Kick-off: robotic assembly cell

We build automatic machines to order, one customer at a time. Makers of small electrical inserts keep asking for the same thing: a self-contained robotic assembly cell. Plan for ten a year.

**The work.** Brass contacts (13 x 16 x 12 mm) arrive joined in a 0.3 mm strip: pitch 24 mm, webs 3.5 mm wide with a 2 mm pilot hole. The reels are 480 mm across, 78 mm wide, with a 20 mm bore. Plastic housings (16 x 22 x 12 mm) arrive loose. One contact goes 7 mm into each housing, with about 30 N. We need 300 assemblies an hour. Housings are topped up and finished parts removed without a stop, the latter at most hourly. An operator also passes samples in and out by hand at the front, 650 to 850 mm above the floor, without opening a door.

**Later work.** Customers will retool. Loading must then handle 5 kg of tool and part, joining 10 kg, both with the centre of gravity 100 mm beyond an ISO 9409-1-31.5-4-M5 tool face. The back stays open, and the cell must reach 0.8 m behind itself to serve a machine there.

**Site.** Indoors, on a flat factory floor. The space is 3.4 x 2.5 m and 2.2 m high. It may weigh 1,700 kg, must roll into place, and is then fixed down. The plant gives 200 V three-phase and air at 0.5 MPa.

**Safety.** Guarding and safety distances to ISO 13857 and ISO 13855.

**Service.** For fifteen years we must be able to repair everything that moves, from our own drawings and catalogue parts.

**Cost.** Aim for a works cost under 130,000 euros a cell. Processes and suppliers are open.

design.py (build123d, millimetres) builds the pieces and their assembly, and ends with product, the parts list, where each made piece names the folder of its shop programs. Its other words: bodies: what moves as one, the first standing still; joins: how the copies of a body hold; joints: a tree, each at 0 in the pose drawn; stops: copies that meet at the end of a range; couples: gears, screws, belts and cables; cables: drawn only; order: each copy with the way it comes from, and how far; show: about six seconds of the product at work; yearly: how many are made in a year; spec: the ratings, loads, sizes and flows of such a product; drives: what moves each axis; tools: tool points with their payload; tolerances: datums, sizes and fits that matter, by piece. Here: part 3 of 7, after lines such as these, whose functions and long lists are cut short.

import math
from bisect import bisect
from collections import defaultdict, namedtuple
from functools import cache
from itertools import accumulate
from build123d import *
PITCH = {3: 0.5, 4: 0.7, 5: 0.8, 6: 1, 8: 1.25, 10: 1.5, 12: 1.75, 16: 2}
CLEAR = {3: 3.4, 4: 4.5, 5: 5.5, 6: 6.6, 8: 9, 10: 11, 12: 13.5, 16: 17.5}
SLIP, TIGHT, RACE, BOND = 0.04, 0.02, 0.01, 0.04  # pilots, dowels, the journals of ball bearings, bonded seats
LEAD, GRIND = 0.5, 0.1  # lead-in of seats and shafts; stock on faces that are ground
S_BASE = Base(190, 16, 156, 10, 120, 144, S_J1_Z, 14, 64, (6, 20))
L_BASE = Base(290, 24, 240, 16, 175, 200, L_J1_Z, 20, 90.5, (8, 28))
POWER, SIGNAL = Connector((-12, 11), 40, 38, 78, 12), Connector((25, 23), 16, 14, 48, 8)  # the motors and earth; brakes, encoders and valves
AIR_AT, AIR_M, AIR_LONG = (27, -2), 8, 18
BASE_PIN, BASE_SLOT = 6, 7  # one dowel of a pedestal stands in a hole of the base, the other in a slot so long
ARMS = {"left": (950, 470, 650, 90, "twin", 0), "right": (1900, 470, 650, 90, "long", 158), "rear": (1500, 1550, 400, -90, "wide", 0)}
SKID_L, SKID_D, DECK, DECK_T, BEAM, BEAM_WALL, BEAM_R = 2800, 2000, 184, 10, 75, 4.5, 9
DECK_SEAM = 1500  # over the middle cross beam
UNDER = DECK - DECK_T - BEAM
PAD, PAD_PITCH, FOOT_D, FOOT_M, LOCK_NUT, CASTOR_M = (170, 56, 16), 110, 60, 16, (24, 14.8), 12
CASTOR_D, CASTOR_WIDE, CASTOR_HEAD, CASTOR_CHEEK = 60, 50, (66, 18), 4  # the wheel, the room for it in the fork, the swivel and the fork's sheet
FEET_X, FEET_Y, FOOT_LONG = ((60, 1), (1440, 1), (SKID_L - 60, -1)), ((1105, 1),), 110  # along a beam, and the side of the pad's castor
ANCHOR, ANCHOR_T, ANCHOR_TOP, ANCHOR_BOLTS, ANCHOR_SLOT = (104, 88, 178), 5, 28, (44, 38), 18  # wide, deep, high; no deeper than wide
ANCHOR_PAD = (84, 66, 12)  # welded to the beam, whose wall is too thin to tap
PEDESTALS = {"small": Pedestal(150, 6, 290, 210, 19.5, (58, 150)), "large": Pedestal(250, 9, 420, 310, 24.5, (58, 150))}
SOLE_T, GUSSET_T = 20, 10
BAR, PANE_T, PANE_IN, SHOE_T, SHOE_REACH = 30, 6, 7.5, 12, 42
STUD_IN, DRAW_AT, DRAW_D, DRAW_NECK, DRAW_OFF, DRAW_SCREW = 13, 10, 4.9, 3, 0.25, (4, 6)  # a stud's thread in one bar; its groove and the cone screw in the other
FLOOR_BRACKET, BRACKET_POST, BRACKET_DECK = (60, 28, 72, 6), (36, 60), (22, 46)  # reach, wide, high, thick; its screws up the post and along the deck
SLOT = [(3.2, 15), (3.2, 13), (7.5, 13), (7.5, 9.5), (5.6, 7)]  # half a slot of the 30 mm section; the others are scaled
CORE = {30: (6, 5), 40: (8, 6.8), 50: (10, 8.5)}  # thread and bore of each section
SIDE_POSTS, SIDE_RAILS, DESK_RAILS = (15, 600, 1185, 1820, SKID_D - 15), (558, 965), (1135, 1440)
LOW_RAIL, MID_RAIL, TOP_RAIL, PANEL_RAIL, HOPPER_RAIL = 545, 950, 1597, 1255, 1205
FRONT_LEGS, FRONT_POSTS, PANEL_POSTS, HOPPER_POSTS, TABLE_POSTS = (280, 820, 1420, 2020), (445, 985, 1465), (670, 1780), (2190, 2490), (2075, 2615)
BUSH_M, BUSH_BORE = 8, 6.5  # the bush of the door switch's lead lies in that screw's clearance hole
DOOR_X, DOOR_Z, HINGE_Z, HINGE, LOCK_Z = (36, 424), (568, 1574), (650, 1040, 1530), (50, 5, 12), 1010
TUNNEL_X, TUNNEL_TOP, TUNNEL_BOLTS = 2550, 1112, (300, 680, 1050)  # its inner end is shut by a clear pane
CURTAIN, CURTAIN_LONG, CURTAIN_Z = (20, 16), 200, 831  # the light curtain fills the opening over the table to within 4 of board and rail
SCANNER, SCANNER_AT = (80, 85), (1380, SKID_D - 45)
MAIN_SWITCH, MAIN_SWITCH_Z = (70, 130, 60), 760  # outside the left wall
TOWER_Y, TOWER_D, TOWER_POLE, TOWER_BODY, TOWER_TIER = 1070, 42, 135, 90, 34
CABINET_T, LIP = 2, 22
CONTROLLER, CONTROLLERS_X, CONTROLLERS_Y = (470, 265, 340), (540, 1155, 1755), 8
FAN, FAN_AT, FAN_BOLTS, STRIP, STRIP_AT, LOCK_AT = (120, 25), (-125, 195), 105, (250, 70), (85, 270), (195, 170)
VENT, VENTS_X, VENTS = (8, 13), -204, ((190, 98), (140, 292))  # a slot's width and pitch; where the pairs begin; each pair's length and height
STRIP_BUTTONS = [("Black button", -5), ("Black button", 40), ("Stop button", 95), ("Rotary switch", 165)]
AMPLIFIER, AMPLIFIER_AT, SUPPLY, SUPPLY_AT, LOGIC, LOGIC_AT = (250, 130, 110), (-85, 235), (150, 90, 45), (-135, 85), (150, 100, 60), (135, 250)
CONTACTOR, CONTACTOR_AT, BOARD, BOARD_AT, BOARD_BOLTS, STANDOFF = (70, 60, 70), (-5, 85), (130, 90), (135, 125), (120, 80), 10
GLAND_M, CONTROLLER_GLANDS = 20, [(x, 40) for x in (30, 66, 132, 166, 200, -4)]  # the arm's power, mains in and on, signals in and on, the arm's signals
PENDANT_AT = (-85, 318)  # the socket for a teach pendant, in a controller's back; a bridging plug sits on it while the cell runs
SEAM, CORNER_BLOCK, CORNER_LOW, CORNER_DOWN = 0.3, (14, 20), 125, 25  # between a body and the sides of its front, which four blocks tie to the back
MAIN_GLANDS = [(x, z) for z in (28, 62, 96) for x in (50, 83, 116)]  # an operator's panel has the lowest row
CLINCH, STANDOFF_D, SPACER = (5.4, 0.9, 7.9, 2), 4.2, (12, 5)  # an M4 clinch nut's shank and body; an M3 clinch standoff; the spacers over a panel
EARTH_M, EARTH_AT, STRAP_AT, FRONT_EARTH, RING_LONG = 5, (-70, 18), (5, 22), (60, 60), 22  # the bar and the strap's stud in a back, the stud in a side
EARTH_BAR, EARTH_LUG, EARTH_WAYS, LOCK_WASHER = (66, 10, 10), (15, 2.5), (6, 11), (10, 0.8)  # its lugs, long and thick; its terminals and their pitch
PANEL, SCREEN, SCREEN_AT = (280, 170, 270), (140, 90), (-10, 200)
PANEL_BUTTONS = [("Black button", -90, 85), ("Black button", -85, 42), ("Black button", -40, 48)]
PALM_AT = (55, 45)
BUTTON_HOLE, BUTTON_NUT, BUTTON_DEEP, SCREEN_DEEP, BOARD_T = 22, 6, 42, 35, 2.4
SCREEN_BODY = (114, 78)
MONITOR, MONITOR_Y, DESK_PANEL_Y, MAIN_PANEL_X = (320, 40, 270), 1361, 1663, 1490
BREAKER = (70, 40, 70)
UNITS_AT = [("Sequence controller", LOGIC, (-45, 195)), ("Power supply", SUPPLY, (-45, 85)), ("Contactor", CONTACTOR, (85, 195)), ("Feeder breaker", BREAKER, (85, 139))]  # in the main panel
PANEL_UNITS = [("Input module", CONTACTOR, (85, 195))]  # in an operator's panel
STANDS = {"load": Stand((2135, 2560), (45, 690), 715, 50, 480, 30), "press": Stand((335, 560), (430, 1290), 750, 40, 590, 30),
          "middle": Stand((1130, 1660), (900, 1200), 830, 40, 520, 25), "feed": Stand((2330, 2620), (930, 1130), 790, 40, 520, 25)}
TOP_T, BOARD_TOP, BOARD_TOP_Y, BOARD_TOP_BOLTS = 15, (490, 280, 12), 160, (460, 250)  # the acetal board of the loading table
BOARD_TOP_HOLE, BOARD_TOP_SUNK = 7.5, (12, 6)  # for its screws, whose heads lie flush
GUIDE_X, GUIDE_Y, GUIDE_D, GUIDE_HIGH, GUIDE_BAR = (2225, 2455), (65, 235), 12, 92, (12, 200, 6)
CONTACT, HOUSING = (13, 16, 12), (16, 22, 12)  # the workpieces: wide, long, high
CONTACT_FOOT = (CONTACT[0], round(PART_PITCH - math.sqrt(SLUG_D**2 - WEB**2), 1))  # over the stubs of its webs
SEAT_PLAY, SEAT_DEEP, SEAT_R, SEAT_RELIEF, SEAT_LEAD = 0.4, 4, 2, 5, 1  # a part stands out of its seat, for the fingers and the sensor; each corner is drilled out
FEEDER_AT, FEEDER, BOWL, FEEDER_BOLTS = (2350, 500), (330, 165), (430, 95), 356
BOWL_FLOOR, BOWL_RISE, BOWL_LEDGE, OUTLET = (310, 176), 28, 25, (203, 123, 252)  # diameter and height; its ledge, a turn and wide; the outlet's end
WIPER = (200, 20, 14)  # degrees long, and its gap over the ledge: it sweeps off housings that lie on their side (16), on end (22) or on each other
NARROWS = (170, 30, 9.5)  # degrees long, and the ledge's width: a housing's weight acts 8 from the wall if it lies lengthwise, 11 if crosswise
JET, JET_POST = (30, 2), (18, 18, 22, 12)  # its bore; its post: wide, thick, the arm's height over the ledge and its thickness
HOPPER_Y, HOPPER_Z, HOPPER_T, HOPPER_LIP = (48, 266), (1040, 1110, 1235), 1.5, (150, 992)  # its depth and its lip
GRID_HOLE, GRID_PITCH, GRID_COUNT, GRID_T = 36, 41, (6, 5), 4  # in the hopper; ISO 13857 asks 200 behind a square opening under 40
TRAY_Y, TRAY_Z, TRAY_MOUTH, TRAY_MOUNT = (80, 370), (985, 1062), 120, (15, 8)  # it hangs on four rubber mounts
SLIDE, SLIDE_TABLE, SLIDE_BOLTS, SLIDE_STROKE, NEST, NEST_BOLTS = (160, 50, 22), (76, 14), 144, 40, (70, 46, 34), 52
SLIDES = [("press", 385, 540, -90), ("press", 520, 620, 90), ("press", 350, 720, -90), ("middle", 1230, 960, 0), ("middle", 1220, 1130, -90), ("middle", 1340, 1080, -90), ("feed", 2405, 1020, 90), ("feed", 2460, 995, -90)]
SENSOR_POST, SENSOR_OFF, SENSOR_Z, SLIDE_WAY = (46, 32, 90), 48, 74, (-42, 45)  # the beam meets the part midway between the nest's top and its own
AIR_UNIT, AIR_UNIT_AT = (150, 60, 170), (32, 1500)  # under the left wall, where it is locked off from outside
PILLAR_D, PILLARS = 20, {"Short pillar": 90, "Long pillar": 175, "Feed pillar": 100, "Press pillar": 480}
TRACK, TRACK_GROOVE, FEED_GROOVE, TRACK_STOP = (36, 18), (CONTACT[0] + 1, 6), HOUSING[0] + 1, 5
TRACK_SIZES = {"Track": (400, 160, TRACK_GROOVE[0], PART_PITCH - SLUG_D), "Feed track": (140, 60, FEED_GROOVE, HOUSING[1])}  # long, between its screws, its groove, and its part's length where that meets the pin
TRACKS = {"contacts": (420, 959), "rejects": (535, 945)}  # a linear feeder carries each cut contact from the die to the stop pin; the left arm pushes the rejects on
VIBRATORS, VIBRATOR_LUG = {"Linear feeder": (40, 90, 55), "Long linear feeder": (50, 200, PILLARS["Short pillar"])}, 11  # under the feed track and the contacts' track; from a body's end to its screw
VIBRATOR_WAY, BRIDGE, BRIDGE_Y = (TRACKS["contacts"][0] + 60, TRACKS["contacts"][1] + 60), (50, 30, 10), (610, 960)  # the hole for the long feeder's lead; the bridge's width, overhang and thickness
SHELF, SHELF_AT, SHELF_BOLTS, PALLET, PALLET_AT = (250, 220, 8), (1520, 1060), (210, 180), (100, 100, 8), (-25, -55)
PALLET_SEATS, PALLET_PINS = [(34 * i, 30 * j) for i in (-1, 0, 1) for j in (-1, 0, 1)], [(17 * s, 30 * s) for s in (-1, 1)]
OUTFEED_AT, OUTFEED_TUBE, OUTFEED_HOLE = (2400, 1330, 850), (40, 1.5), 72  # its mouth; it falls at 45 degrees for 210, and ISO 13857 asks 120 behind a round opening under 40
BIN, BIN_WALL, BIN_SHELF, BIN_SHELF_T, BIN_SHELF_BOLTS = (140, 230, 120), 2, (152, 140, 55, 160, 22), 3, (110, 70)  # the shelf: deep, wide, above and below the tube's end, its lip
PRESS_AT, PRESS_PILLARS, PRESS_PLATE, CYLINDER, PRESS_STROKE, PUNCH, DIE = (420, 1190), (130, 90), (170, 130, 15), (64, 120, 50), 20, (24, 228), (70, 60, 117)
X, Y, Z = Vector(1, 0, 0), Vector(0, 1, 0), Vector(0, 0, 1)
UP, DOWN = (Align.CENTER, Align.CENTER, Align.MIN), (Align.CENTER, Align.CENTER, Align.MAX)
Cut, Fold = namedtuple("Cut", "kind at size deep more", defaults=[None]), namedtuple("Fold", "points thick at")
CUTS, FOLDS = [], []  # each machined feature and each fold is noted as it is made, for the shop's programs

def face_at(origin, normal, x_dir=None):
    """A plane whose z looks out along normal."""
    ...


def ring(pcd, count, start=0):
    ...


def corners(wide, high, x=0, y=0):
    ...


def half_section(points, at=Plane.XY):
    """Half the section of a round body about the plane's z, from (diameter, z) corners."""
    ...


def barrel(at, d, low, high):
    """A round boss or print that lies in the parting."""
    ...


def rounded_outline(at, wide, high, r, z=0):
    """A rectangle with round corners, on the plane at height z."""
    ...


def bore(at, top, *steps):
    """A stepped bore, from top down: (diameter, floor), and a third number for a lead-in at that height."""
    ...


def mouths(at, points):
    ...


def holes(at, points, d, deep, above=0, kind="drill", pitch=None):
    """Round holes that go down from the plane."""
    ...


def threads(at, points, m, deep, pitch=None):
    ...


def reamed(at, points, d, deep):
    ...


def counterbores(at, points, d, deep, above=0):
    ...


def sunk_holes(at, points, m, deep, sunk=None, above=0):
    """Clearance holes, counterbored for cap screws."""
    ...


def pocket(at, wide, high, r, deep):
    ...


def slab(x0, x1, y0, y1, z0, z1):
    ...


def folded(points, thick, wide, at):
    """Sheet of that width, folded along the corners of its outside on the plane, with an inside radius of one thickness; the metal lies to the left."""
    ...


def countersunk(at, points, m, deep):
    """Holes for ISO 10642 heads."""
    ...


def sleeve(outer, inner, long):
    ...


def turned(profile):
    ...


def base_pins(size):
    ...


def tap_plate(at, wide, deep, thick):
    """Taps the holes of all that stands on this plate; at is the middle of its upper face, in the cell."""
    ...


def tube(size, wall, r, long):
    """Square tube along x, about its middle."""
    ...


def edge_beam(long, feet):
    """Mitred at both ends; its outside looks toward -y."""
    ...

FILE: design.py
def make_long_beam():
    return edge_beam(SKID_L, FEET_X)


def make_end_beam():
    return edge_beam(SKID_D, FEET_Y)


def make_cross_beam():
    with BuildPart() as part:
        tube(BEAM, BEAM_WALL, BEAM_R, SKID_D - 2 * BEAM)
    return part.part


DECKS = {"left": (0, DECK_SEAM), "right": (DECK_SEAM, SKID_L)}


def deck(side):
    x0, x1 = DECKS[side]
    with BuildPart() as part:
        Box(x1 - x0, SKID_D, DECK_T, align=UP)
        tap_plate(((x0 + x1) / 2, SKID_D / 2, DECK), x1 - x0, SKID_D, DECK_T)
    return part.part


def make_left_deck():
    return deck("left")


def make_right_deck():
    return deck("right")


def make_foot_pad():
    with BuildPart() as part:
        extrude(Face(rounded_outline(Plane.XY, *PAD[:2], 6)), PAD[2], dir=Z)
        threads(Plane.XY.offset(PAD[2]), [(-PAD_PITCH / 2, 0)], FOOT_M, PAD[2])
        threads(Plane.XY.offset(PAD[2]), [(PAD_PITCH / 2, 0)], CASTOR_M, PAD[2])
    return part.part


def make_levelling_foot():
    return turned([(0, 0), (FOOT_D, 0), (FOOT_D, 8), (30, 22), (FOOT_M, 24), (FOOT_M, FOOT_LONG), (0, FOOT_LONG)])


def nut(m, flats, high):
    with BuildPart() as part:
        with BuildSketch():
            RegularPolygon(flats / 2, 6, major_radius=False)
            Circle(m / 2, mode=Mode.SUBTRACT)
        extrude(amount=high)
    return part.part


def make_lock_nut():
    return nut(FOOT_M, *LOCK_NUT)


CASTOR_AXLE = face_at((18, 0, 3 + CASTOR_D / 2), Y)  # the feet lift the wheels 3 mm off the floor


def make_castor_fork():
    top, (head, high) = UNDER - PAD[2], CASTOR_HEAD
    with BuildPart() as part:
        revolve(half_section([(0, top - high), (head, top - high), (head, top - 6), (24, top - 6), (24, top), (CASTOR_M, top), (CASTOR_M, top + 14), (0, top + 14)]), Axis.Z)
        for y in (-CASTOR_WIDE / 2 - CASTOR_CHEEK, CASTOR_WIDE / 2):
            extrude(Face(Wire.make_polygon([(-15, y, top - high + 2), (15, y, top - high + 2), (30, y, 25), (10, y, 23)])), CASTOR_CHEEK, dir=Y)
        with Locations(CASTOR_AXLE):
            Cylinder(5, CASTOR_WIDE + 2 * CASTOR_CHEEK + 4)
    return part.part


def make_castor_wheel():
    half = CASTOR_WIDE / 2 - 0.2
    with BuildPart() as part:
        revolve(half_section([(10.1, -half), (CASTOR_D - 4, -half), (CASTOR_D, 2 - half), (CASTOR_D, half - 2), (CASTOR_D - 4, half), (10.1, half)], CASTOR_AXLE), Axis(CASTOR_AXLE.origin, Y))
    return part.part


ANCHOR_HOLES = corners(*ANCHOR_BOLTS, 0, UNDER + BEAM / 2)


def make_anchor_pad():
    wide, high, thick = ANCHOR_PAD
    with BuildPart() as part:
        extrude(Face(rounded_outline(Plane.XY, wide, high, 6)), thick, dir=Z)
        threads(Plane.XY.offset(thick), corners(*ANCHOR_BOLTS), 10, thick)
    return part.part


def make_anchor_bracket():
    """Its back lies on y = 0."""
    wide, deep, high = ANCHOR
    with BuildPart() as part:
        folded([(wide / 2, -deep), (wide / 2, 0), (-wide / 2, 0), (-wide / 2, -deep)], ANCHOR_T, high - GUSSET_T, Plane.XY.offset((high + GUSSET_T) / 2))
        extrude(Face(Wire.make_polygon([(-wide, -deep, GUSSET_T + 20), (-wide, -ANCHOR_TOP, high), (-wide, -deep, high)])), 2 * wide, dir=X, mode=Mode.SUBTRACT)
        holes(Plane.XZ.offset(ANCHOR_T), ANCHOR_HOLES, CLEAR[10], ANCHOR_T)
    return part.part


def make_anchor_sole():
    wide, deep, _ = ANCHOR
    with BuildPart() as part:
        with BuildSketch():
            with Locations((0, -deep / 2 - 2)):
                RectangleRounded(wide + 8, deep + 4, 4)
            with Locations((0, -deep - 4)):
                SlotCenterToCenter(60, ANCHOR_SLOT, rotation=90, mode=Mode.SUBTRACT)  # takes an M16 floor anchor
        extrude(amount=GUSSET_T)
    return part.part


def column_long(kind):
    return ARMS["left" if kind == "small" else "rear"][2] - DECK - SOLE_T - PEDESTALS[kind].thick


def column(kind):
    p = PEDESTALS[kind]
    with BuildPart() as part:
        tube(p.tube, p.wall, 2 * p.wall, column_long(kind))
    return part.part


def sole_holes(kind):
    pitch = PEDESTALS[kind].sole - 40
    return corners(pitch, pitch) + (corners(pitch, pitch / 2) if kind == "large" else [])


def sole(kind):
    with BuildPart() as part:
        extrude(Face(rounded_outline(Plane.XY, *[PEDESTALS[kind].sole] * 2, 10)), SOLE_T, dir=Z)
        holes(Plane.XY.offset(SOLE_T), sole_holes(kind), CLEAR[10], SOLE_T)
        holes(Plane.XY.offset(SOLE_T), [(0, 0)], 40, SOLE_T)  # vents the column
    return part.part


def pedestal_top(kind, size):
    p = PEDESTALS[kind]
    with BuildPart() as part:
        extrude(Face(rounded_outline(Plane.XY, p.top, p.top, 10)), p.thick, dir=Z)
        threads(Plane.XY.offset(p.thick), corners(size.bolts, size.bolts), size.bolt, p.thick)
        reamed(Plane.XY.offset(p.thick), base_pins(size), BASE_PIN - TIGHT, p.thick)
    return part.part


def make_small_column():
    return column("small")


def make_large_column():
    return column("large")


def make_small_sole():
    return sole("small")


def make_large_sole():
    return sole("large")


def make_small_pedestal_top():
    return pedestal_top("small", S_BASE)


def make_large_pedestal_top():
    return pedestal_top("large", L_BASE)


def make_gusset():
    wide, high = PEDESTALS["small"].gusset
    with BuildPart() as part:
        with BuildSketch():
            Polygon((12, 0), (wide, 0), (wide, 15), (15, high), (0, high), (0, 12), align=None)
        extrude(amount=GUSSET_T)
    return part.part


# ---------------------------------------------------------------- slotted sections, their shoes and panes
BAR_KINDS, PANE_KINDS = {}, {}  # filled by the layout below: name: (size, length, tapped ends, cross holes); name: (long, wide)
TAP_DEEP = 3.2  # tapped ends, in thread diameters


def bar_outline(size):
    k = size / BAR
    side = [(BAR / 2, BAR / 2 - 1), (BAR / 2 - 1, BAR / 2), *SLOT, *[(-x, y) for x, y in SLOT[::-1]]]
    return [(round(k * p.X, 3), round(k * p.Y, 3)) for turn in range(4) for p in (Vector(x, y).rotate(Axis.Z, 90 * turn) for x, y in side)]


def slot_deep(size):
    return size / BAR * (BAR / 2 - SLOT[-1][1])


def head_deep(size, kind):
    """A button head lies on the slot's floor; where a pane must pass it, it is sunk under the floor."""
    return round(slot_deep(size) + 0.6 * CORE[size][0] * (kind == "sunk"), 3)


def cross_face(size, z, turn):
    normal = X.rotate(Axis.Z, turn)
    return Plane(normal * (size / 2) + Z * z, Z, normal)


def frame_bar(name):
    """Along z from 0. A cross hole takes a screw or a stud to the next bar, or is tapped for a fitting."""
    size, long, ends, cross = BAR_KINDS[name]
    m, core = CORE[size]
    with BuildPart() as part:
        with BuildSketch():
            Polygon(*bar_outline(size), align=None)
            Circle(core / 2, mode=Mode.SUBTRACT)
        extrude(amount=long)
        for end in ends:
            threads(face_at((0, 0, long * end), Z if end else -Z), [(0, 0)], m, TAP_DEEP * m)
        for k, (z, turn, kind, thread) in enumerate(cross):
            if kind == "tapped":
                threads(cross_face(size, z, turn), [(0, 0)], thread, size)
            elif not any(at == z and (way - turn) % 180 == 0 for at, way, *_ in cross[:k]):
                holes(cross_face(size, z, turn), [(0, 0)], CLEAR[thread], size)
            if kind == "sunk":
                counterbores(cross_face(size, z, turn), [(0, 0)], 1.75 * thread + 0.5, head_deep(size, kind))
            if kind == "headed":
                holes(cross_face(size, z, turn), [(0, 0)], 1.75 * thread + 0.5, size / 10)
    return part.part


def guard_pane(name):
    with BuildPart() as part:
        Box(*PANE_KINDS[name], PANE_T, align=UP)
    return part.part


def shoe_holes(size):
    return [(s * (size / 2 + SHOE_REACH - 14), 0) for s in ((1,) if size == BAR else (-1, 1))]


def shoe(size):
    """A guard post's shoe has one lug, a leg's has two."""
    lugs = len(shoe_holes(size))
    with BuildPart() as part:
        with BuildSketch():
            with Locations((SHOE_REACH / 2 * (2 - lugs), 0)):
                RectangleRounded(size + SHOE_REACH * lugs, size, 3)
        extrude(amount=SHOE_T)
        holes(Plane.XY.offset(SHOE_T), shoe_holes(size), CLEAR[8], SHOE_T)
        countersunk(face_at((0, 0, 0), -Z), [(0, 0)], CORE[size][0], SHOE_T)
    return part.part


def make_guard_shoe():
    return shoe(BAR)


def make_stand_shoe():
    return shoe(40)


def make_table_shoe():
    return shoe(50)


def stud(back, shank):
    """About the middle of the bar that it crosses. The cone screw bears on the far flank of its groove, and so draws the next bar up, square, without turning it."""
    groove, flank = BAR / 2 + DRAW_AT - DRAW_OFF, (DRAW_D - DRAW_NECK) / 2
    return turned([(0, -back), (6, -back), (6, shank), (DRAW_D, shank), (DRAW_D, groove - flank), (DRAW_NECK, groove), (DRAW_D, groove + flank), (DRAW_D, groove + 4), (DRAW_D - 1, groove + 4.5), (0, groove + 4.5)])


def make_joining_stud():
    return stud(BAR / 2 + STUD_IN, BAR / 2 - 1)


def make_short_stud():
    return stud(SLOT[-1][1], SLOT[-1][1])


def make_cone_screw():
    """Its point is at the origin."""
    m, long = DRAW_SCREW
    with BuildPart() as part:
        revolve(half_section([(0, 0), (m, m / 2), (m, long), (0, long)]), Axis.Z)
        with BuildSketch(Plane.XY.offset(long)):
            RegularPolygon(m / 4, 6, major_radius=False)
        extrude(amount=-m / 2, mode=Mode.SUBTRACT)
    return part.part


BRACKET_HOLES = [(x, 0) for x in BRACKET_DECK]

def make_floor_bracket():
    """Its back lies on the post at x = 0; a rib stands at each side."""
    reach, wide, high, thick = FLOOR_BRACKET
    with BuildPart() as part:
        with BuildSketch(Plane.XZ):
            Polygon((0, 0), (reach, 0), (reach, SHOE_T), (thick, high), (0, high), align=None)
        extrude(amount=wide / 2, both=True)
        add(slab(thick, reach, 3 - wide / 2, wide / 2 - 3, SHOE_T, high), mode=Mode.SUBTRACT)
        holes(Plane.XY.offset(SHOE_T), BRACKET_HOLES, CLEAR[8], SHOE_T)
        holes(face_at((thick, 0, 0), X), [(0, z) for z in BRACKET_POST], CLEAR[6], thick)
    return part.part


TUNNEL_Y = (SIDE_POSTS[2] + BAR / 2, SIDE_POSTS[3] - BAR / 2)
TUNNEL_HOLES = [(SKID_L - BAR / 2 - TUNNEL_X, z - DECK) for z in TUNNEL_BOLTS]


def make_tunnel_side():
    with BuildPart() as part:
        Box(SKID_L - TUNNEL_X, TUNNEL_TOP - DECK, PANE_T, align=Align.MIN)
        holes(Plane.XY.offset(PANE_T), TUNNEL_HOLES, CLEAR[5], PANE_T)
    return part.part


def make_tunnel_top():
    with BuildPart() as part:
        Box(SKID_L - TUNNEL_X, SIDE_POSTS[3] - SIDE_POSTS[2] - BAR, PANE_T, align=Align.MIN)
    return part.part


def make_tunnel_end():
    """It shuts the tunnel off from the arms; only the outfeed tube comes through, at its origin."""
    wide, high, top = TUNNEL_Y[1] - TUNNEL_Y[0], TUNNEL_TOP + PANE_T - DECK, Plane.XY.offset(PANE_T)
    with BuildPart() as part:
        with Locations((TUNNEL_Y[0] - OUTFEED_END[1], DECK - OUTFEED_END[2])):
            Box(wide, high, PANE_T, align=Align.MIN)
        bore(top, 0, (OUTFEED_HOLE, -PANE_T - 0.3))
        holes(top, corners(*BIN_SHELF_BOLTS), CLEAR[4], PANE_T)
    return part.part


# The hinge's pin is the z axis; its leaves lie on the guard's face, toward +y.
HINGE_HOLE, HINGE_BOLTS = (DOOR_X[0] - BAR) / 2 + BAR / 2, (-15, 15)


def hinge_leaf(side):
    long, thick, knuckle = HINGE
    with BuildPart() as part:
        add(slab(min(0, side * 32), max(0, side * 32), 0, thick, -long / 2, long / 2))
        Cylinder(knuckle / 2 + 0.2, long, mode=Mode.SUBTRACT)
        for low, high in ((-long / 2, -10.1), (10.1, long / 2)) if side < 0 else ((-10, 10),):
            with Locations((0, 0, low)):
                Cylinder(knuckle / 2 - 1, high - low, align=UP)
            add(slab(min(0, side * 8), max(0, side * 8), 0, thick, low, high))
        Cylinder(2.5 + 0.03 * (side > 0), long, mode=Mode.ADD if side < 0 else Mode.SUBTRACT)
        countersunk(Plane.XZ, [(side * HINGE_HOLE, z) for z in HINGE_BOLTS], 5, thick)
    return part.part


def make_hinge_fixed_leaf():
    return hinge_leaf(-1)


def make_hinge_moving_leaf():
    return hinge_leaf(1)


LOCK_HOLES = [(0, s * 42) for s in (-1, 1)]


def lock_case(x0, x1, high, deep):
    with BuildPart() as part:
        extrude(Face(rounded_outline(face_at(((x0 + x1) / 2, 0, 0), Z), x1 - x0, high, 6)), deep, dir=Z)
        sunk_holes(Plane.XY.offset(deep), LOCK_HOLES, 5, deep, deep - 5)
    return part.part


def make_door_handle():
    """It laps the post, and so stops the door. Its bolt, which the switch locks, is left undrawn"""
    return lock_case(-42, 24, 110, 34)


def make_door_switch():
    return lock_case(-11, 24, 170, 36)


def make_cable_bush():
    return sleeve(CLEAR[BUSH_M] + 0.2, BUSH_BORE, BAR)


CURTAIN_HOLES = [(0, s * (CURTAIN_LONG / 2 - 20)) for s in (-1, 1)]


def make_light_curtain():
    """Sender and receiver look alike."""
    wide, thick = CURTAIN
    with BuildPart() as part:
        extrude(Face(rounded_outline(Plane.XY, wide, CURTAIN_LONG, 3)), thick, dir=Z)
        sunk_holes(Plane.XY.offset(thick), CURTAIN_HOLES, 5, thick, thick - 5)
    return part.part


SCANNER_HOLES, MAIN_SWITCH_HOLES = [(s * (SCANNER[0] / 2 + 8), 0) for s in (-1, 1)], [(0, s * (MAIN_SWITCH[1] / 2 - 10)) for s in (-1, 1)]


def make_laser_scanner():
    wide, high = SCANNER
    with BuildPart() as part:
        extrude(Face(rounded_outline(Plane.XY, wide + 32, wide, 6)), 4, dir=Z)
        extrude(Face(rounded_outline(Plane.XY, wide, wide, 10)), high - 35, dir=Z)
        revolve(half_section([(0, high - 35), (wide - 24, high - 35), (wide - 6, high - 5), (wide - 6, high), (0, high)]), Axis.Z)
        holes(Plane.XY.offset(4), SCANNER_HOLES, CLEAR[5], 4)
    return part.part


def make_main_switch():
    wide, high, deep = MAIN_SWITCH
    with BuildPart() as part:
        extrude(Face(rounded_outline(Plane.XY, wide, high, 6)), deep, dir=Z)
        with Locations((0, 0, deep)):
            Cylinder(28, 6, align=UP)
            Box(12, 50, 26, align=UP)
        sunk_holes(Plane.XY.offset(deep), MAIN_SWITCH_HOLES, 5, deep, deep - 5)
    return part.part


def make_tower_pole():
    top = TOWER_POLE + TOWER_BODY
    return turned([(0, -22), (6, -22), (6, 0), (28, 0), (28, 8), (18, 12), (18, TOWER_POLE), (TOWER_D, TOWER_POLE + 6), (TOWER_D, top), (0, top)])


def make_tower_lamp():
    return turned([(0, 0), (TOWER_D, 0), (TOWER_D, TOWER_TIER - 2), (TOWER_D - 3, TOWER_TIER), (0, TOWER_TIER)])


# ---------------------------------------------------------------- cabinets: a C of floor, back and top, and a U of front and sides; x right, y back, z up
FRONT = Plane.XZ
EARTH_STUDS = [(s * (EARTH_BAR[0] + EARTH_LUG[0] + 1) / 2, 0) for s in (-1, 1)]
EARTH_TERMINALS = [((k - (EARTH_WAYS[0] - 1) / 2) * EARTH_WAYS[1], 0) for k in range(EARTH_WAYS[0])]


def back_of(size):
    """The inside of the back wall."""
    return Plane.XZ.offset(CABINET_T - size[1])


def lip_holes(size):
    return corners(size[0] - 40, size[2] - LIP - 4, 0, size[2] / 2)


def unit_holes(size, at):
    return [(at[0] + s * (size[0] / 2 - 7), at[1]) for s in (-1, 1)]


def side_of(size):
    """The outside of a front's left side at its earth stud, looking in."""
    return face_at((-size[0] / 2, *FRONT_EARTH), X)


def corner_blocks(size):
    """Where each stands, in the corner of back and side; its x looks inward and its z forward."""
    return [Plane((s * (size[0] / 2 - CABINET_T), size[1] - CABINET_T, z), X * -s, -Y) for s in (-1, 1) for z in (CORNER_LOW, size[2] - CORNER_DOWN)]


BLOCK_FACES = face_at((CORNER_BLOCK[0] / 2, -5, 0), -Z), face_at((0, 5, CORNER_BLOCK[0] / 2), -X)  # toward the back, and toward the side


def make_corner_block():
    wide, long = CORNER_BLOCK
    with BuildPart() as part:
        add(slab(0, wide, -long / 2, long / 2, 0, wide))
        for face in BLOCK_FACES:
            threads(face, [(0, 0)], 4, wide)
    return part.part


def cabinet_body(size, floor, m, units, glands):
    """Its lips are cut back for the bends of the front; sealant fills these four corners"""
    wide, deep, high = size
    folded([(CABINET_T, LIP), (CABINET_T, 0), (deep, 0), (deep, high), (CABINET_T, high), (CABINET_T, high - LIP)], CABINET_T, wide - 2 * (CABINET_T + SEAM), Plane.YZ)
    with Locations(*[(s * wide / 2, 0, 0) for s in (-1, 1)]):
        Box(4 * CABINET_T + 1, 6 * CABINET_T + 1, high, align=UP, mode=Mode.SUBTRACT)
    for block in corner_blocks(size):
        holes(Plane(block.location * BLOCK_FACES[0].location).offset(CABINET_T), [(0, 0)], CLEAR[4], CABINET_T)
    holes(FRONT.offset(-CABINET_T), lip_holes(size), CLINCH[0], CABINET_T)
    for z in (CABINET_T, high) if size == PANEL else (CABINET_T,):
        holes(Plane.XY.offset(z), floor, CLEAR[m], CABINET_T)
    for _, unit, at in units:
        holes(back_of(size), unit_holes(unit, at), CLINCH[0], CABINET_T)
    holes(back_of(size), [(EARTH_AT[0] + x, EARTH_AT[1]) for x, _ in EARTH_STUDS], EARTH_M, CABINET_T)
    holes(back_of(size), glands, GLAND_M + 0.4, CABINET_T)


def cabinet_front(size):
    wide, deep, high = size
    folded([(-wide / 2, deep), (-wide / 2, 0), (wide / 2, 0), (wide / 2, deep)], CABINET_T, high, Plane.XY.offset(high / 2))
    holes(FRONT, lip_holes(size), CLEAR[4], CABINET_T)
    holes(side_of(size).offset(CABINET_T), [(0, 0)], EARTH_M, CABINET_T)
    for block in corner_blocks(size):
        holes(Plane(block.location * BLOCK_FACES[1].location).offset(CABINET_T), [(0, 0)], CLEAR[4], CABINET_T)


CONTROLLER_FLOOR, PANEL_FLOOR = corners(CONTROLLER[0] - 70, 70, 0, 85), [(s * 100, 45) for s in (-1, 1)]
CONTROLLER_UNITS = [("Servo amplifier", AMPLIFIER, AMPLIFIER_AT), ("Power supply", SUPPLY, SUPPLY_AT), ("Robot computer", LOGIC, LOGIC_AT), ("Contactor", CONTACTOR, CONTACTOR_AT)]
BOARD_HOLES, FAN_HOLES = corners(*BOARD_BOLTS, *BOARD_AT), corners(FAN_BOLTS, FAN_BOLTS, *FAN_AT)
SCREEN_HOLES = [(SCREEN_AT[0] + s * (SCREEN[0] / 2 - 5), SCREEN_AT[1]) for s in (-1, 1)]
PANEL_GLANDS = MAIN_GLANDS[:3]


def make_controller_body():
    with BuildPart() as part:
        cabinet_body(CONTROLLER, CONTROLLER_FLOOR, 8, CONTROLLER_UNITS, CONTROLLER_GLANDS)
        holes(back_of(CONTROLLER), BOARD_HOLES, STANDOFF_D, CABINET_T)
        holes(back_of(CONTROLLER), [PENDANT_AT], SIGNAL.m + 0.4, CABINET_T)
    return part.part


def make_controller_front():
    with BuildPart() as part:
        cabinet_front(CONTROLLER)
        holes(FRONT, [FAN_AT], FAN[0] - 6, CABINET_T)
        holes(FRONT, FAN_HOLES, CLEAR[4], CABINET_T)
        holes(FRONT, [LOCK_AT, *((x, STRIP_AT[1]) for _, x in STRIP_BUTTONS)], BUTTON_HOLE + 0.4, CABINET_T)
        with BuildSketch(FRONT):  # the air leaves here
            for long, z in VENTS:
                with Locations((VENTS_X + long / 2, z)), GridLocations(0, VENT[1], 1, 2):
                    SlotOverall(long, VENT[0])
        extrude(amount=-CABINET_T, mode=Mode.SUBTRACT)
    return part.part


def make_switch_strip():
    with BuildPart() as part:
        extrude(Face(rounded_outline(Plane.XY, *STRIP, 4)), CABINET_T, dir=Z)
        holes(Plane.XY.offset(CABINET_T), [(x - STRIP_AT[0], 0) for _, x in STRIP_BUTTONS], BUTTON_HOLE + 0.4, CABINET_T)
    return part.part


def make_panel_body():
    with BuildPart() as part:
        cabinet_body(PANEL, PANEL_FLOOR, 5, PANEL_UNITS, PANEL_GLANDS)
    return part.part


def make_main_body():
    with BuildPart() as part:
        cabinet_body(PANEL, PANEL_FLOOR, 5, UNITS_AT, MAIN_GLANDS)
        holes(back_of(PANEL), [STRAP_AT], EARTH_M, CABINET_T)
    return part.part


def make_panel_front():
    with BuildPart() as part:
        cabinet_front(PANEL)
        with Locations(Location(FRONT) * Pos(*SCREEN_AT)):
            Box(SCREEN_BODY[0] + 1, SCREEN_BODY[1] + 1, CABINET_T, align=DOWN, mode=Mode.SUBTRACT)
        holes(FRONT, SCREEN_HOLES, CLINCH[0], CABINET_T)
        holes(FRONT, [PALM_AT, *((x, z) for _, x, z in PANEL_BUTTONS)], BUTTON_HOLE + 0.4, CABINET_T)
    return part.part


def wall_unit(size, fins=0):
    """A boxed unit on two lugs, with its row of terminals."""
    wide, high, deep = size
    with BuildPart() as part:
        Box(wide, high, 2, align=UP)
        Box(wide - 28, high, deep, align=UP)
        add(slab(18 - wide / 2, wide / 2 - 18, -high / 2 + 4, -high / 2 + 16, deep, deep + 10))
        for k in range(fins):
            add(slab(22 - wide / 2 + 12 * k, 29 - wide / 2 + 12 * k, -high / 2, high / 2, 4, 40), mode=Mode.SUBTRACT)
        holes(Plane.XY.offset(2), unit_holes(size, (0, 0)), CLEAR[4], 2)
    return part.part


def make_servo_amplifier():
    return wall_unit(AMPLIFIER, 17)


def make_power_supply():
    return wall_unit(SUPPLY)


def make_robot_computer():
    return wall_unit(LOGIC)


def make_sequence_controller():
    return wall_unit(LOGIC)


def make_contactor():
    return wall_unit(CONTACTOR)


def make_feeder_breaker():
    return wall_unit(BREAKER)


def make_stop_board():
    with BuildPart() as part:
        Box(*BOARD, BOARD_T, align=UP)
        holes(Plane.XY.offset(BOARD_T), corners(*BOARD_BOLTS), 3.2, BOARD_T)
    return part.part


def make_input_module():
    return wall_unit(CONTACTOR)


def make_standoff():
    return sleeve(STANDOFF_D, 3, CABINET_T + STANDOFF)


def make_clinch_nut():
    shank, deep, d, high = CLINCH
    return turned([(4, -deep), (shank, -deep), (shank, 0), (d, 0), (d, high), (4, high)])


def make_earth_stud():
    return sleeve(EARTH_M, 0, 12)


def make_earth_nut():
    """Its toothed lock washer is captive."""
    d, thick = LOCK_WASHER
    with BuildPart() as part:
        add([sleeve(d, EARTH_M, thick), Pos(0, 0, thick) * nut(EARTH_M, 8, 4.7)])
    return part.part


def make_earth_bar():
    """Each wire has a tunnel and a captive screw of its own."""
    (long, wide, high), (lug, thick) = EARTH_BAR, EARTH_LUG
    with BuildPart() as part:
        Box(long + 2 * lug, wide, thick, align=UP)
        Box(long, wide, high, align=UP)
        with Locations(*EARTH_TERMINALS):
            Cylinder(3.5, high + 3, align=UP)
            with Locations((0, 0, high + 3)):
                Box(8, 1, 1.2, align=DOWN, mode=Mode.SUBTRACT)
        holes(face_at((0, wide / 2, high / 2), Y), EARTH_TERMINALS, 3.4, wide)
        holes(Plane.XY.offset(thick), EARTH_STUDS, CLEAR[EARTH_M], thick)
    return part.part


def make_ring_terminal():
    """The wire leaves along +x."""
    with BuildPart() as part:
        with BuildSketch():
            Circle(4.75)
            Rectangle(12, 5, align=(Align.MIN, Align.CENTER))
            Circle(2.65, mode=Mode.SUBTRACT)
        extrude(amount=1)
        add(barrel(face_at((0, 0, 2.9), X), 5.6, 9, RING_LONG))
    return part.part


def make_spacer():
    return sleeve(SPACER[0], CLEAR[5], SPACER[1])


def make_fan_frame():
    with BuildPart() as part:
        extrude(Face(rounded_outline(Plane.XY, FAN[0], FAN[0], 6)), FAN[1], dir=-Z)
        holes(Plane.XY, [(0, 0)], FAN[0] - 5, FAN[1])
        with Locations((0, 0, 3 - FAN[1])):
            Cylinder(21, 3, align=DOWN)
            with PolarLocations(0, 2, 45, 180):
                Box(FAN[0] - 2, 4, 3, align=DOWN)
        threads(Plane.XY, corners(FAN_BOLTS, FAN_BOLTS), 4, FAN[1])
    return part.part


def make_fan_wheel():
    with BuildPart() as part:
        with Locations((0, 0, 3 - FAN[1])):
            Cylinder(21, FAN[1] - 5, align=UP)
        with Locations((0, 0, -12)), PolarLocations(37, 5):
            Box(36, 26, 1.5, rotation=(32, 0, 0))
    return part.part


def make_fan_guard():
    with BuildPart() as part:
        with BuildSketch():
            RectangleRounded(FAN[0] + 14, FAN[0] + 14, 8)
            for r in range(58, 17, -8):
                Circle(r, mode=Mode.SUBTRACT)
                Circle(r - 5)
            with PolarLocations(0, 2, 0, 180):
                Rectangle(FAN[0], 4)
        extrude(amount=4)
        holes(Plane.XY.offset(4), corners(FAN_BOLTS, FAN_BOLTS), CLEAR[4], 4)
    return part.part


def button(head):
    return turned([(0, -BUTTON_DEEP), (20, -BUTTON_DEEP), (20, -16), (BUTTON_HOLE, -16), (BUTTON_HOLE, 0), (29, 0), (29, 5), *head])


def make_black_button():
    return button([(23, 5), (23, 11), (0, 12)])


def make_stop_button():
    return button([(20, 5), (20, 16), (40, 16), (40, 24), (30, 30), (0, 31)])


def make_palm_button():
    return make_stop_button()


def make_rotary_switch():
    with BuildPart() as part:
        add(button([(0, 5)]))
        Box(48, 48, 6, align=UP)
        Box(10, 42, 24, align=UP)
    return part.part


def make_button_nut():
    return sleeve(30, BUTTON_HOLE, BUTTON_NUT)


def make_cable_gland():
    return turned([(13, -10), (GLAND_M, -10), (GLAND_M, 0), (26, 0), (26, 6), (23, 6), (23, 20), (17, 25), (13, 25)])


def make_blanking_plug():
    return turned([(0, -10), (GLAND_M, -10), (GLAND_M, 0), (26, 0), (26, 4), (0, 4)])


def make_gland_nut():
    return nut(GLAND_M, 26, 5)


def make_touch_screen():
    with BuildPart() as part:
        extrude(Face(rounded_outline(Plane.XY, *SCREEN, 4)), 5, dir=Z)
        Box(*SCREEN_BODY, SCREEN_DEEP, align=DOWN)
        with Locations((0, 0, 5)):
            Box(SCREEN[0] - 24, SCREEN[1] - 16, 1, align=DOWN, mode=Mode.SUBTRACT)
        holes(Plane.XY.offset(5), [(x - SCREEN_AT[0], 0) for x, _ in SCREEN_HOLES], CLEAR[4], 5)
    return part.part


MONITOR_HOLES = [(s * 120, MONITOR[1] + 10) for s in (-1, 1)]


def make_monitor():
    wide, deep, high = MONITOR
    with BuildPart() as part:
        add(slab(-wide / 2, wide / 2, 0, deep, 0, high))
        add(slab(-wide / 2, wide / 2, 0, deep + 20, 0, 3))
        add(slab(14 - wide / 2, wide / 2 - 14, 0, 1.5, 18, high - 14), mode=Mode.SUBTRACT)
        holes(Plane.XY.offset(3), MONITOR_HOLES, CLEAR[5], 3)
    return part.part


# ---------------------------------------------------------------- stations


def stand_middle(name):
    s = STANDS[name]
    return sum(s.xs) / 2, sum(s.ys) / 2, s.top


def stand_top(name):
    s = STANDS[name]
    span = s.xs[1] - s.xs[0], s.ys[1] - s.ys[0]
    wide, deep = (v + 2 * s.margin for v in span)
    m = CORE[s.size][0]
    with BuildPart() as part:
        extrude(Face(rounded_outline(Plane.XY, wide, deep, 6)), TOP_T, dir=Z)
        countersunk(Plane.XY.offset(TOP_T), corners(*span), m, TOP_T)
        tap_plate(stand_middle(name), wide, deep, TOP_T)
        for stand, x, y, turn in SLIDES:
            if stand == name:
                holes(Plane(Location((x - stand_middle(name)[0], y - stand_middle(name)[1], TOP_T), (0, 0, turn))), [SLIDE_WAY], 16, TOP_T)
        if name == "press":  # for the leads of the tracks' sensors and of the feeder
            holes(Plane.XY.offset(TOP_T), [(x - stand_middle(name)[0], y - stand_middle(name)[1]) for x, y in [VIBRATOR_WAY, *((x, y - pick_y("Track")) for x, y in TRACKS.values())]], 16, TOP_T)
    return part.part


def make_load_top():
    return stand_top("load")


def make_press_top():
    return stand_top("press")


def make_middle_top():
    return stand_top("middle")


def make_feed_top():
    return stand_top("feed")


GUIDE_POINTS = [(x, y) for x in GUIDE_X for y in GUIDE_Y]
BOARD_TOP_AT = (stand_middle("load")[0], BOARD_TOP_Y - 5, STANDS["load"].top)


def make_table_board():
    """It is screwed to the steel top at its corners; all its holes leave it room to grow."""
    with BuildPart() as part:
        extrude(Face(rounded_outline(Plane.XY, *BOARD_TOP[:2], 6)), BOARD_TOP[2], dir=Z)
        holes(Plane.XY.offset(BOARD_TOP[2]), [(x - BOARD_TOP_AT[0], y - BOARD_TOP_AT[1]) for x, y in GUIDE_POINTS], GUIDE_D + 1, BOARD_TOP[2])
        holes(Plane.XY.offset(BOARD_TOP[2]), corners(*BOARD_TOP_BOLTS), BOARD_TOP_HOLE, BOARD_TOP[2])
        counterbores(Plane.XY.offset(BOARD_TOP[2]), corners(*BOARD_TOP_BOLTS), *BOARD_TOP_SUNK)
    return part.part


def pillar_profile(d, long, stud, m, top):
    """A stud below, with its relief; a tapped hole above."""
    relief = m - 1.3 * PITCH[m]
    return [(0, -stud), (m - 2, -stud), (m, 1 - stud), (m, -2.5), (relief, -2.5), (relief, 0), (d, 0), (d, long - LEAD), (d - 2 * LEAD, long), (top, long), (top, long - 16), (0, long - 16)]


PILLAR_PROFILES = {"Guide pin": pillar_profile(GUIDE_D, GUIDE_HIGH, 12, 6, 4), **{name: pillar_profile(PILLAR_D, long, 14, 10, 6) for name, long in PILLARS.items()}}


def screwed_post(profile, z):
    """A bar through its cross hole tightens it."""
    d = max(d for d, _ in profile)
    with BuildPart() as part:
        revolve(half_section(profile), Axis.Z)
        holes(face_at((d / 2, 0, z), X), [(0, 0)], d // 4, d)
    return part.part


def pillar(name):
    return screwed_post(PILLAR_PROFILES[name], 40)


def make_guide_pin():
    return pillar("Guide pin")


def make_short_pillar():
    return pillar("Short pillar")


def make_long_pillar():
    return pillar("Long pillar")


def make_feed_pillar():
    return pillar("Feed pillar")


def make_press_pillar():
    return pillar("Press pillar")


GUIDE_HOLES = [(0, s * (GUIDE_Y[1] - GUIDE_Y[0]) / 2) for s in (-1, 1)]


def make_guide_bar():
    with BuildPart() as part:
        extrude(Face(rounded_outline(Plane.XY, GUIDE_BAR[0] + 4, GUIDE_BAR[1], 4)), GUIDE_BAR[2], dir=Z)
        holes(Plane.XY.offset(GUIDE_BAR[2]), GUIDE_HOLES, CLEAR[4], GUIDE_BAR[2])
    return part.part


FEEDER_HOLES = ring(FEEDER_BOLTS, 4, 45)


def make_feeder_drive():
    d, high = FEEDER
    with BuildPart() as part:
        revolve(half_section([(0, 0), (FEEDER_BOLTS + 24, 0), (FEEDER_BOLTS + 24, 8), (d, 8), (d, high - 12), (d - 20, high), (16, high), (16, high - 30), (0, high - 30)]), Axis.Z)
        holes(Plane.XY.offset(8), FEEDER_HOLES, CLEAR[8], 8)
    return part.part


BOWL_RIM = OUTLET[0] + FEED_GROOVE / 2


def bowl_ledge(turn):
    """So many degrees before the outlet: a plane in the corner of ledge and wall, with x outward, and the ledge's width."""
    (floor_d, floor), top = BOWL_FLOOR, OUTLET[2]
    z = top + 0.5 - BOWL_RISE * turn / 360
    down, out = (top - z) / (top - floor), X.rotate(Axis.Z, -turn)
    return Plane(out * (BOWL_RIM + (floor_d / 2 - BOWL_RIM) * down) + Z * z, out, Z), FEED_GROOVE + (BOWL_LEDGE - FEED_GROOVE) * down


def ledge_section(turn, inner, outer, low, high):
    at = bowl_ledge(turn)[0]
    return Wire.make_polygon([at.from_local_coords((x, 0, z)) for x, z in ((inner, high), (outer, high), (outer, low), (inner, low))])


JET_AT = bowl_ledge(JET[0])[0].location
JET_FACE, JET_EYE = (Plane(JET_AT * face.location) for face in (face_at((JET_POST[1], 0, HOUSING[2] - 4), X), face_at((-HOUSING[0] / 2, 0, sum(JET_POST[2:])), Z)))


def make_feeder_bowl():
    """A ledge winds up its wall to the straight outlet. Only housings that lie flat pass the wiper, and only lengthwise ones the narrows; a sensor looks into those that lie mouth up, and the jet blows them off."""
    (d, high), low, (floor_d, floor), (x, end, top), (wide, thick, clear, arm) = BOWL, FEEDER[1], BOWL_FLOOR, OUTLET, JET_POST
    sections = [ledge_section(turn, -bowl_ledge(turn)[1], 2, -3, 0) for turn in range(1, round(360 * (top - floor) / BOWL_RISE) + 30, 30)]
    (root, _), (middle, _), (tip, ledge) = (bowl_ledge(WIPER[0] - share * WIPER[1]) for share in (0, 0.5, 1))
    blade, edge = [tuple(root.x_dir * (BOWL_RIM + 2))[:2], tuple(tip.from_local_coords((-ledge - 4, 0, 0)))[:2]], middle.origin.Z + WIPER[2]
    with BuildPart() as part:
        revolve(half_section([(0, low - 24), (16, low - 24), (16, low), (d - 130, low), (d + 4, low + high - 45), (d + 4, low + high), (2 * BOWL_RIM, low + high), (2 * BOWL_RIM, top + 1), (floor_d, floor), (0, floor)]), Axis.Z)
        for k in range(0, len(sections) - 1, 6):  # half a turn at a time
            add(Solid.make_loft(sections[k:k + 7]))
        add(slab(x - FEED_GROOVE / 2 - 3, BOWL_RIM + 3, -6, end, top - 6, top + TRACK_GROOVE[1]))
        add(slab(x - FEED_GROOVE / 2, BOWL_RIM + 0.5, -6, end, top, low + high), mode=Mode.SUBTRACT)
        add(Solid.make_loft([ledge_section(NARROWS[0] - NARROWS[1] * k / 6, -BOWL_LEDGE, -NARROWS[2], -4, 1) for k in range(7)]), mode=Mode.SUBTRACT)
        with BuildSketch(Plane.XY.offset(edge)):
            SlotArc(Edge.make_line(*blade), 2)
        extrude(amount=low + high - 1 - edge)
        add([JET_AT * slab(2, thick, -wide / 2, wide / 2, -4, clear + arm), JET_AT * slab(-FEED_GROOVE, thick, -wide / 2, wide / 2, clear, clear + arm)])
        threads(JET_EYE, [(0, 0)], 8, arm, 1)
        threads(JET_FACE, [(0, 0)], AIR_M, 13, 1)
        holes(JET_FACE, [(0, 0)], JET[1], thick + 1)
    return part.part


def make_feeder_cone():
    d, low = BOWL_FLOOR
    return turned([(0, low), (d - 60, low), (d - 80, low + 45), (40, low + 85), (0, low + 86)])


HOPPER_WIDE = HOPPER_POSTS[1] - HOPPER_POSTS[0] - BAR
HOPPER_HOLES, TRAY_HOLES = [(y, HOPPER_RAIL + 15) for y in (80, 220)], [(y, HOPPER_Z[0] + 12) for y in (130, 230)]
TRAY_FACES = {s: face_at((s * HOPPER_WIDE / 2, 0, 0), X * -s) for s in (-1, 1)}


def make_hopper_walls():
    """Its sides and back; the tray carries the housings out under the back, through a gap of 55."""
    (y0, y1), (low, knee, top) = HOPPER_Y, HOPPER_Z
    with BuildPart() as part:
        folded([(HOPPER_WIDE / 2, y0), (HOPPER_WIDE / 2, y1), (-HOPPER_WIDE / 2, y1), (-HOPPER_WIDE / 2, y0)], HOPPER_T, top - low, Plane.XY.offset((top + low) / 2))
        extrude(Face(Wire.make_polygon([(-HOPPER_WIDE, y0, knee), (-HOPPER_WIDE, y0, low), (-HOPPER_WIDE, y0 + 55, low)])), 2 * HOPPER_WIDE, dir=X, mode=Mode.SUBTRACT)
        holes(Plane.YZ.offset(HOPPER_WIDE / 2), HOPPER_HOLES, CLEAR[5], HOPPER_WIDE)
        holes(Plane.YZ.offset(HOPPER_WIDE / 2), TRAY_HOLES, CLEAR[4], HOPPER_WIDE)
    return part.part


def make_hopper_floor():
    y0, (_, knee, top) = HOPPER_Y[0], HOPPER_Z
    with BuildPart() as part:
        folded([(y0, top), (y0, knee + 8), HOPPER_LIP], HOPPER_T, HOPPER_WIDE - 2 * HOPPER_T, Plane.YZ)
    return part.part


def make_hopper_grid():
    """Housings pour through it; a hand doesn't get to the outlet."""
    with BuildPart() as part:
        with BuildSketch():
            RectangleRounded(HOPPER_WIDE - 2 * HOPPER_T, HOPPER_Y[1] - HOPPER_Y[0] - 2 * HOPPER_T, 3)
            with GridLocations(GRID_PITCH, GRID_PITCH, *GRID_COUNT):
                RectangleRounded(GRID_HOLE, GRID_HOLE, 3, mode=Mode.SUBTRACT)
        extrude(amount=GRID_T)
    return part.part


def make_hopper_tray():
    """The magnet under its floor shakes it while the bowl's level switch calls for housings."""
    (start, end), (floor, top), (d, long) = TRAY_Y, TRAY_Z, TRAY_MOUNT

    def plan(wall, z):
        half, mouth = HOPPER_WIDE / 2 + long + wall, TRAY_MOUTH / 2 + wall
        side = [(half, start - wall), (half, HOPPER_Y[1]), (mouth, end)]
        return Face(Wire.make_polygon([(x, y, z) for x, y in [*side, *((-x, y) for x, y in side[::-1])]]))
    with BuildPart() as part:
        extrude(plan(2, floor - 2), top - floor + 2, dir=Z)
        extrude(plan(0, floor), top - floor, dir=Z, mode=Mode.SUBTRACT)
        add(slab(-40, 40, start + 40, start + 140, floor - 60, floor - 2))
        for s, face in TRAY_FACES.items():
            with Locations(*mouths(face, [(y, -s * z) for y, z in TRAY_HOLES])):
                Cylinder(d / 2, long, align=DOWN)
            threads(face, [(y, -s * z) for y, z in TRAY_HOLES], 4, long)
    return part.part


SLIDE_HOLES, NEST_HOLES = ([(s * pitch / 2, 0) for s in (-1, 1)] for pitch in (SLIDE_BOLTS, NEST_BOLTS))
SLIDE_END = SLIDE_TABLE[0] / 2 + SLIDE_STROKE / 2


def make_slide_body():
    long, wide, high = SLIDE
    with BuildPart() as part:
        Box(long, wide, high + 10, align=UP)
        add(slab(-SLIDE_END, SLIDE_END, -wide, wide, high - 8, high + 10), mode=Mode.SUBTRACT)
        add(slab(-SLIDE_END, SLIDE_END, -8, 8, high - 8, high))
        add(slab(-SLIDE_END, SLIDE_END, -12, 12, high - 4, high))
        sunk_holes(Plane.XY.offset(high + 10), SLIDE_HOLES, 6, high + 10, high)
    return part.part


def make_slide_table():
    (long, thick), (_, wide, high) = SLIDE_TABLE, SLIDE
    with BuildPart() as part:
        add(slab(-long / 2, long / 2, -wide / 2, wide / 2, high - 7.5, high + thick))
        add(slab(-long, long, -8.05, 8.05, 0, high), mode=Mode.SUBTRACT)
        add(slab(-long, long, -12.05, 12.05, high - 4.05, high + 0.05), mode=Mode.SUBTRACT)
        threads(Plane.XY.offset(high + thick), NEST_HOLES, 5, 11)
    return part.part


def part_seat(at, foot):
    """A pocket for that foot, with a lead-in all round and a relief at each corner."""
    wide, long = (size + SEAT_PLAY for size in foot[:2])
    counterbores(at, corners(wide, long), SEAT_RELIEF, SEAT_DEEP)
    pocket(at, wide, long, SEAT_R, SEAT_DEEP)
    CUTS.append(Cut("lead", at, (wide, long), SEAT_LEAD, SEAT_R))
    add(Solid.make_loft([at.offset(out - SEAT_LEAD) * Wire.make_rect(wide + 2 * out, long + 2 * out) for out in (0, SEAT_LEAD)], True), mode=Mode.SUBTRACT)


def nest(foot):
    long, wide, high = NEST
    with BuildPart() as part:
        extrude(Face(rounded_outline(Plane.XY, long, wide, 3)), high, dir=Z)
        part_seat(Plane.XY.offset(high), foot)
        sunk_holes(Plane.XY.offset(high), NEST_HOLES, 5, high, high - 12)
    return part.part


def make_contact_nest():
    return nest(CONTACT_FOOT)


def make_housing_nest():
    return nest(HOUSING)


SENSOR_FACE, SENSOR_HOLES = face_at((0, 0, SENSOR_Z), -Y), [(s * 15, SENSOR_POST[1] - 11) for s in (-1, 1)]


def make_sensor_bracket():
    wide, foot, high = SENSOR_POST
    with BuildPart() as part:
        folded([(0, high), (0, 0), (foot, 0)], 3, wide, Plane.YZ)
        holes(Plane.XY.offset(3), SENSOR_HOLES, CLEAR[6], 3)
        threads(SENSOR_FACE, [(0, 0)], 12, 3, 1)
    return part.part


def make_part_sensor():
    return turned([(0, -32), (12, -32), (12, 0), (17, 0), (17, 5), (11, 5), (11, 18), (0, 18)])


def make_sensor_nut():
    return nut(12, 18, 6)


AIR_UNIT_HOLES = [(s * (AIR_UNIT[0] / 2 - 8), -15) for s in (-1, 1)]


def make_air_unit():
    """Along +x: shut-off valve, filter regulator, the arms' three outlets with their check valves, dump valve, and the stations' three; they look toward -y."""
    long, wide, high = AIR_UNIT
    with BuildPart() as part:
        Box(long, wide, 4, align=UP)
        add(slab(-50, 50, wide / 2 - 4, wide / 2, 0, high))
        add(slab(-55, 55, -20, wide / 2 - 4, high - 45, high))
        with Locations((-25, 0, high - 130)):
            Cylinder(18, 160, align=UP)
        holes(Plane.XY.offset(4), AIR_UNIT_HOLES, CLEAR[5], 4)
    return part.part


def track_holes(name):
    return [(0, s * TRACK_SIZES[name][1] / 2) for s in (-1, 1)]


def stop_y(name):
    return TRACK_SIZES[name][0] / 2 - TRACK_STOP


def pick_y(name):
    """The middle of the part that lies at the stop pin, over the sensor."""
    return stop_y(name) - 2 - TRACK_SIZES[name][3] / 2


def track(name):
    (wide, high), (long, _, groove, _), deep = TRACK, TRACK_SIZES[name], TRACK_GROOVE[1]
    floor = Plane.XY.offset(high - deep)
    with BuildPart() as part:
        Box(wide, long, high, align=UP)
        add(slab(-groove / 2, groove / 2, -long, long, high - deep, high), mode=Mode.SUBTRACT)
        sunk_holes(floor, track_holes(name), 6, high - deep)
        reamed(floor, [(0, stop_y(name))], 4 - TIGHT, high - deep)
        threads(floor, [(0, pick_y(name))], 8, high - deep, 1)
    return part.part


def make_track():
    return track("Track")


def make_feed_track():
    return track("Feed track")


def make_track_sensor():
    """It looks up through the track's floor."""
    return turned([(0, -25), (8, -25), (8, -4), (12, -4), (12, 0), (8, 0), (8, 11), (0, 11)])


FEED_TRACK_AT = (FEEDER_AT[0] + OUTLET[0], FEEDER_AT[1] + OUTLET[1] + 2 + TRACK_SIZES["Feed track"][0] / 2)
BRIDGE_HOLES = [(0, y - FEED_TRACK_AT[1]) for y in BRIDGE_Y]


def vibrator_holes(name):
    return [(0, s * (VIBRATORS[name][1] / 2 + VIBRATOR_LUG)) for s in (-1, 1)]


def linear_feeder(name, carried):
    wide, long, high = VIBRATORS[name]
    with BuildPart() as part:
        Box(wide, long + 2 * VIBRATOR_LUG + 16, 6, align=UP)
        Box(wide, long, high, align=UP)
        holes(Plane.XY.offset(6), vibrator_holes(name), CLEAR[6], 6)
        threads(Plane.XY.offset(high), track_holes(carried), 6, 14)
    return part.part


def make_feeder_bridge():
    """Its origin lies under the linear feeder."""
    wide, over, thick = BRIDGE
    with BuildPart() as part:
        with BuildSketch():
            with Locations((0, sum(BRIDGE_Y) / 2 - FEED_TRACK_AT[1])):
                RectangleRounded(wide, BRIDGE_Y[1] - BRIDGE_Y[0] + over, 6)
        extrude(amount=thick)
        holes(Plane.XY.offset(thick), BRIDGE_HOLES, CLEAR[6], thick)
        threads(Plane.XY.offset(thick), vibrator_holes("Linear feeder"), 6, thick)
    return part.part

def make_shelf():
    with BuildPart() as part:
        extrude(Face(rounded_outline(Plane.XY, *SHELF[:2], 8)), SHELF[2], dir=Z)
        holes(Plane.XY.offset(SHELF[2]), corners(*SHELF_BOLTS), CLEAR[6], SHELF[2])
        reamed(Plane((*PALLET_AT, SHELF[2])), PALLET_PINS, 4 - TIGHT, SHELF[2])
    return part.part


def make_pallet():
    """Finished parts wait in its seats, on their contacts' feet, while the bin is changed."""
    top = Plane.XY.offset(PALLET[2])
    with BuildPart() as part:
        extrude(Face(rounded_outline(Plane.XY, *PALLET[:2], 4)), PALLET[2], dir=Z)
        for at in mouths(top, PALLET_SEATS):
            part_seat(at, CONTACT_FOOT)
        reamed(top, PALLET_PINS, 4.05, PALLET[2])
    return part.part


OUTFEED_RUN = TUNNEL_X - OUTFEED_AT[0]
OUTFEED_END, OUTFEED_LONG = (TUNNEL_X, OUTFEED_AT[1], OUTFEED_AT[2] - OUTFEED_RUN), OUTFEED_RUN * math.sqrt(2)


def make_outfeed_tube():
    """Along z from its lower end; it is mitred so that this end stands upright and its mouth lies level."""
    d, wall = OUTFEED_TUBE
    with BuildPart() as part:
        with BuildSketch(Plane.XY.offset(-d)):
            Circle(d / 2)
            Circle(d / 2 - wall, mode=Mode.SUBTRACT)
        extrude(amount=OUTFEED_LONG + 2 * d)
        split(bisect_by=Plane((0, 0, 0), z_dir=(-1, 0, 1)))
        split(bisect_by=Plane((0, 0, OUTFEED_LONG), z_dir=(-1, 0, -1)))
    return part.part


def make_bin_shelf():
    """Its back lies on the tunnel's end at x = 0; the tube is welded to it round the origin."""
    (deep, wide, above, below, lip), (d, wall) = BIN_SHELF, OUTFEED_TUBE
    with BuildPart() as part:
        folded([(0, above), (0, -below), (deep, -below), (deep, lip - below)], BIN_SHELF_T, wide, Plane.XZ)
        with BuildSketch(Plane.YZ):
            SlotOverall(round((d - 2 * wall) * math.sqrt(2)), d - 2 * wall, rotation=90)
        extrude(amount=BIN_SHELF_T, mode=Mode.SUBTRACT)
        threads(face_at((0, 0, 0), -X), corners(*BIN_SHELF_BOLTS), 4, BIN_SHELF_T)
    return part.part


def make_parts_bin():
    """It takes 350 finished parts, an hour's work."""
    deep, wide, high = BIN
    with BuildPart() as part:
        extrude(Face(rounded_outline(Plane.XY, deep, wide, 12, high)), high, dir=-Z)
        fillet(part.edges().group_by(Axis.Z)[0], 5)
        offset(amount=-BIN_WALL, openings=part.faces().sort_by(Axis.Z)[-1])
    return part.part


CYLINDER_HOLES, DIE_HOLES = corners(CYLINDER[2], CYLINDER[2]), [(s * (DIE[0] / 2 - 12), 0) for s in (-1, 1)]
GUIDE_SCREWS, GUIDE_DOWELS = ([(s * (DIE[0] / 2 - 12), way * s * (DIE[1] / 2 - 12)) for s in (-1, 1)] for way in (1, -1))
ROD_D, ROD_OUT = 20, 12


def make_press_plate():
    with BuildPart() as part:
        extrude(Face(rounded_outline(Plane.XY, *PRESS_PLATE[:2], 8)), PRESS_PLATE[2], dir=Z)
        holes(Plane.XY.offset(PRESS_PLATE[2]), corners(*PRESS_PILLARS) + CYLINDER_HOLES, CLEAR[6], PRESS_PLATE[2])
    return part.part


def make_press_cylinder():
    """It hangs from z = 0."""
    wide, long, _ = CYLINDER
    with BuildPart() as part:
        extrude(Face(rounded_outline(Plane.XY, wide, wide, 7)), long, dir=-Z)
        revolve(half_section([(0, -20), (50, -20), (50, -35 - PRESS_STROKE), (ROD_D + 0.1, -35 - PRESS_STROKE), (ROD_D + 0.1, -long), (0, -long)]), Axis.Z, mode=Mode.SUBTRACT)
        threads(Plane.XY, CYLINDER_HOLES, 6, 14)
    return part.part


def make_press_rod():
    end = -CYLINDER[1] - ROD_OUT
    return turned([(0, -20), (49.9, -20), (49.9, -35), (ROD_D, -35), (ROD_D, end), (10, end), (10, end + 18), (0, end + 18)])
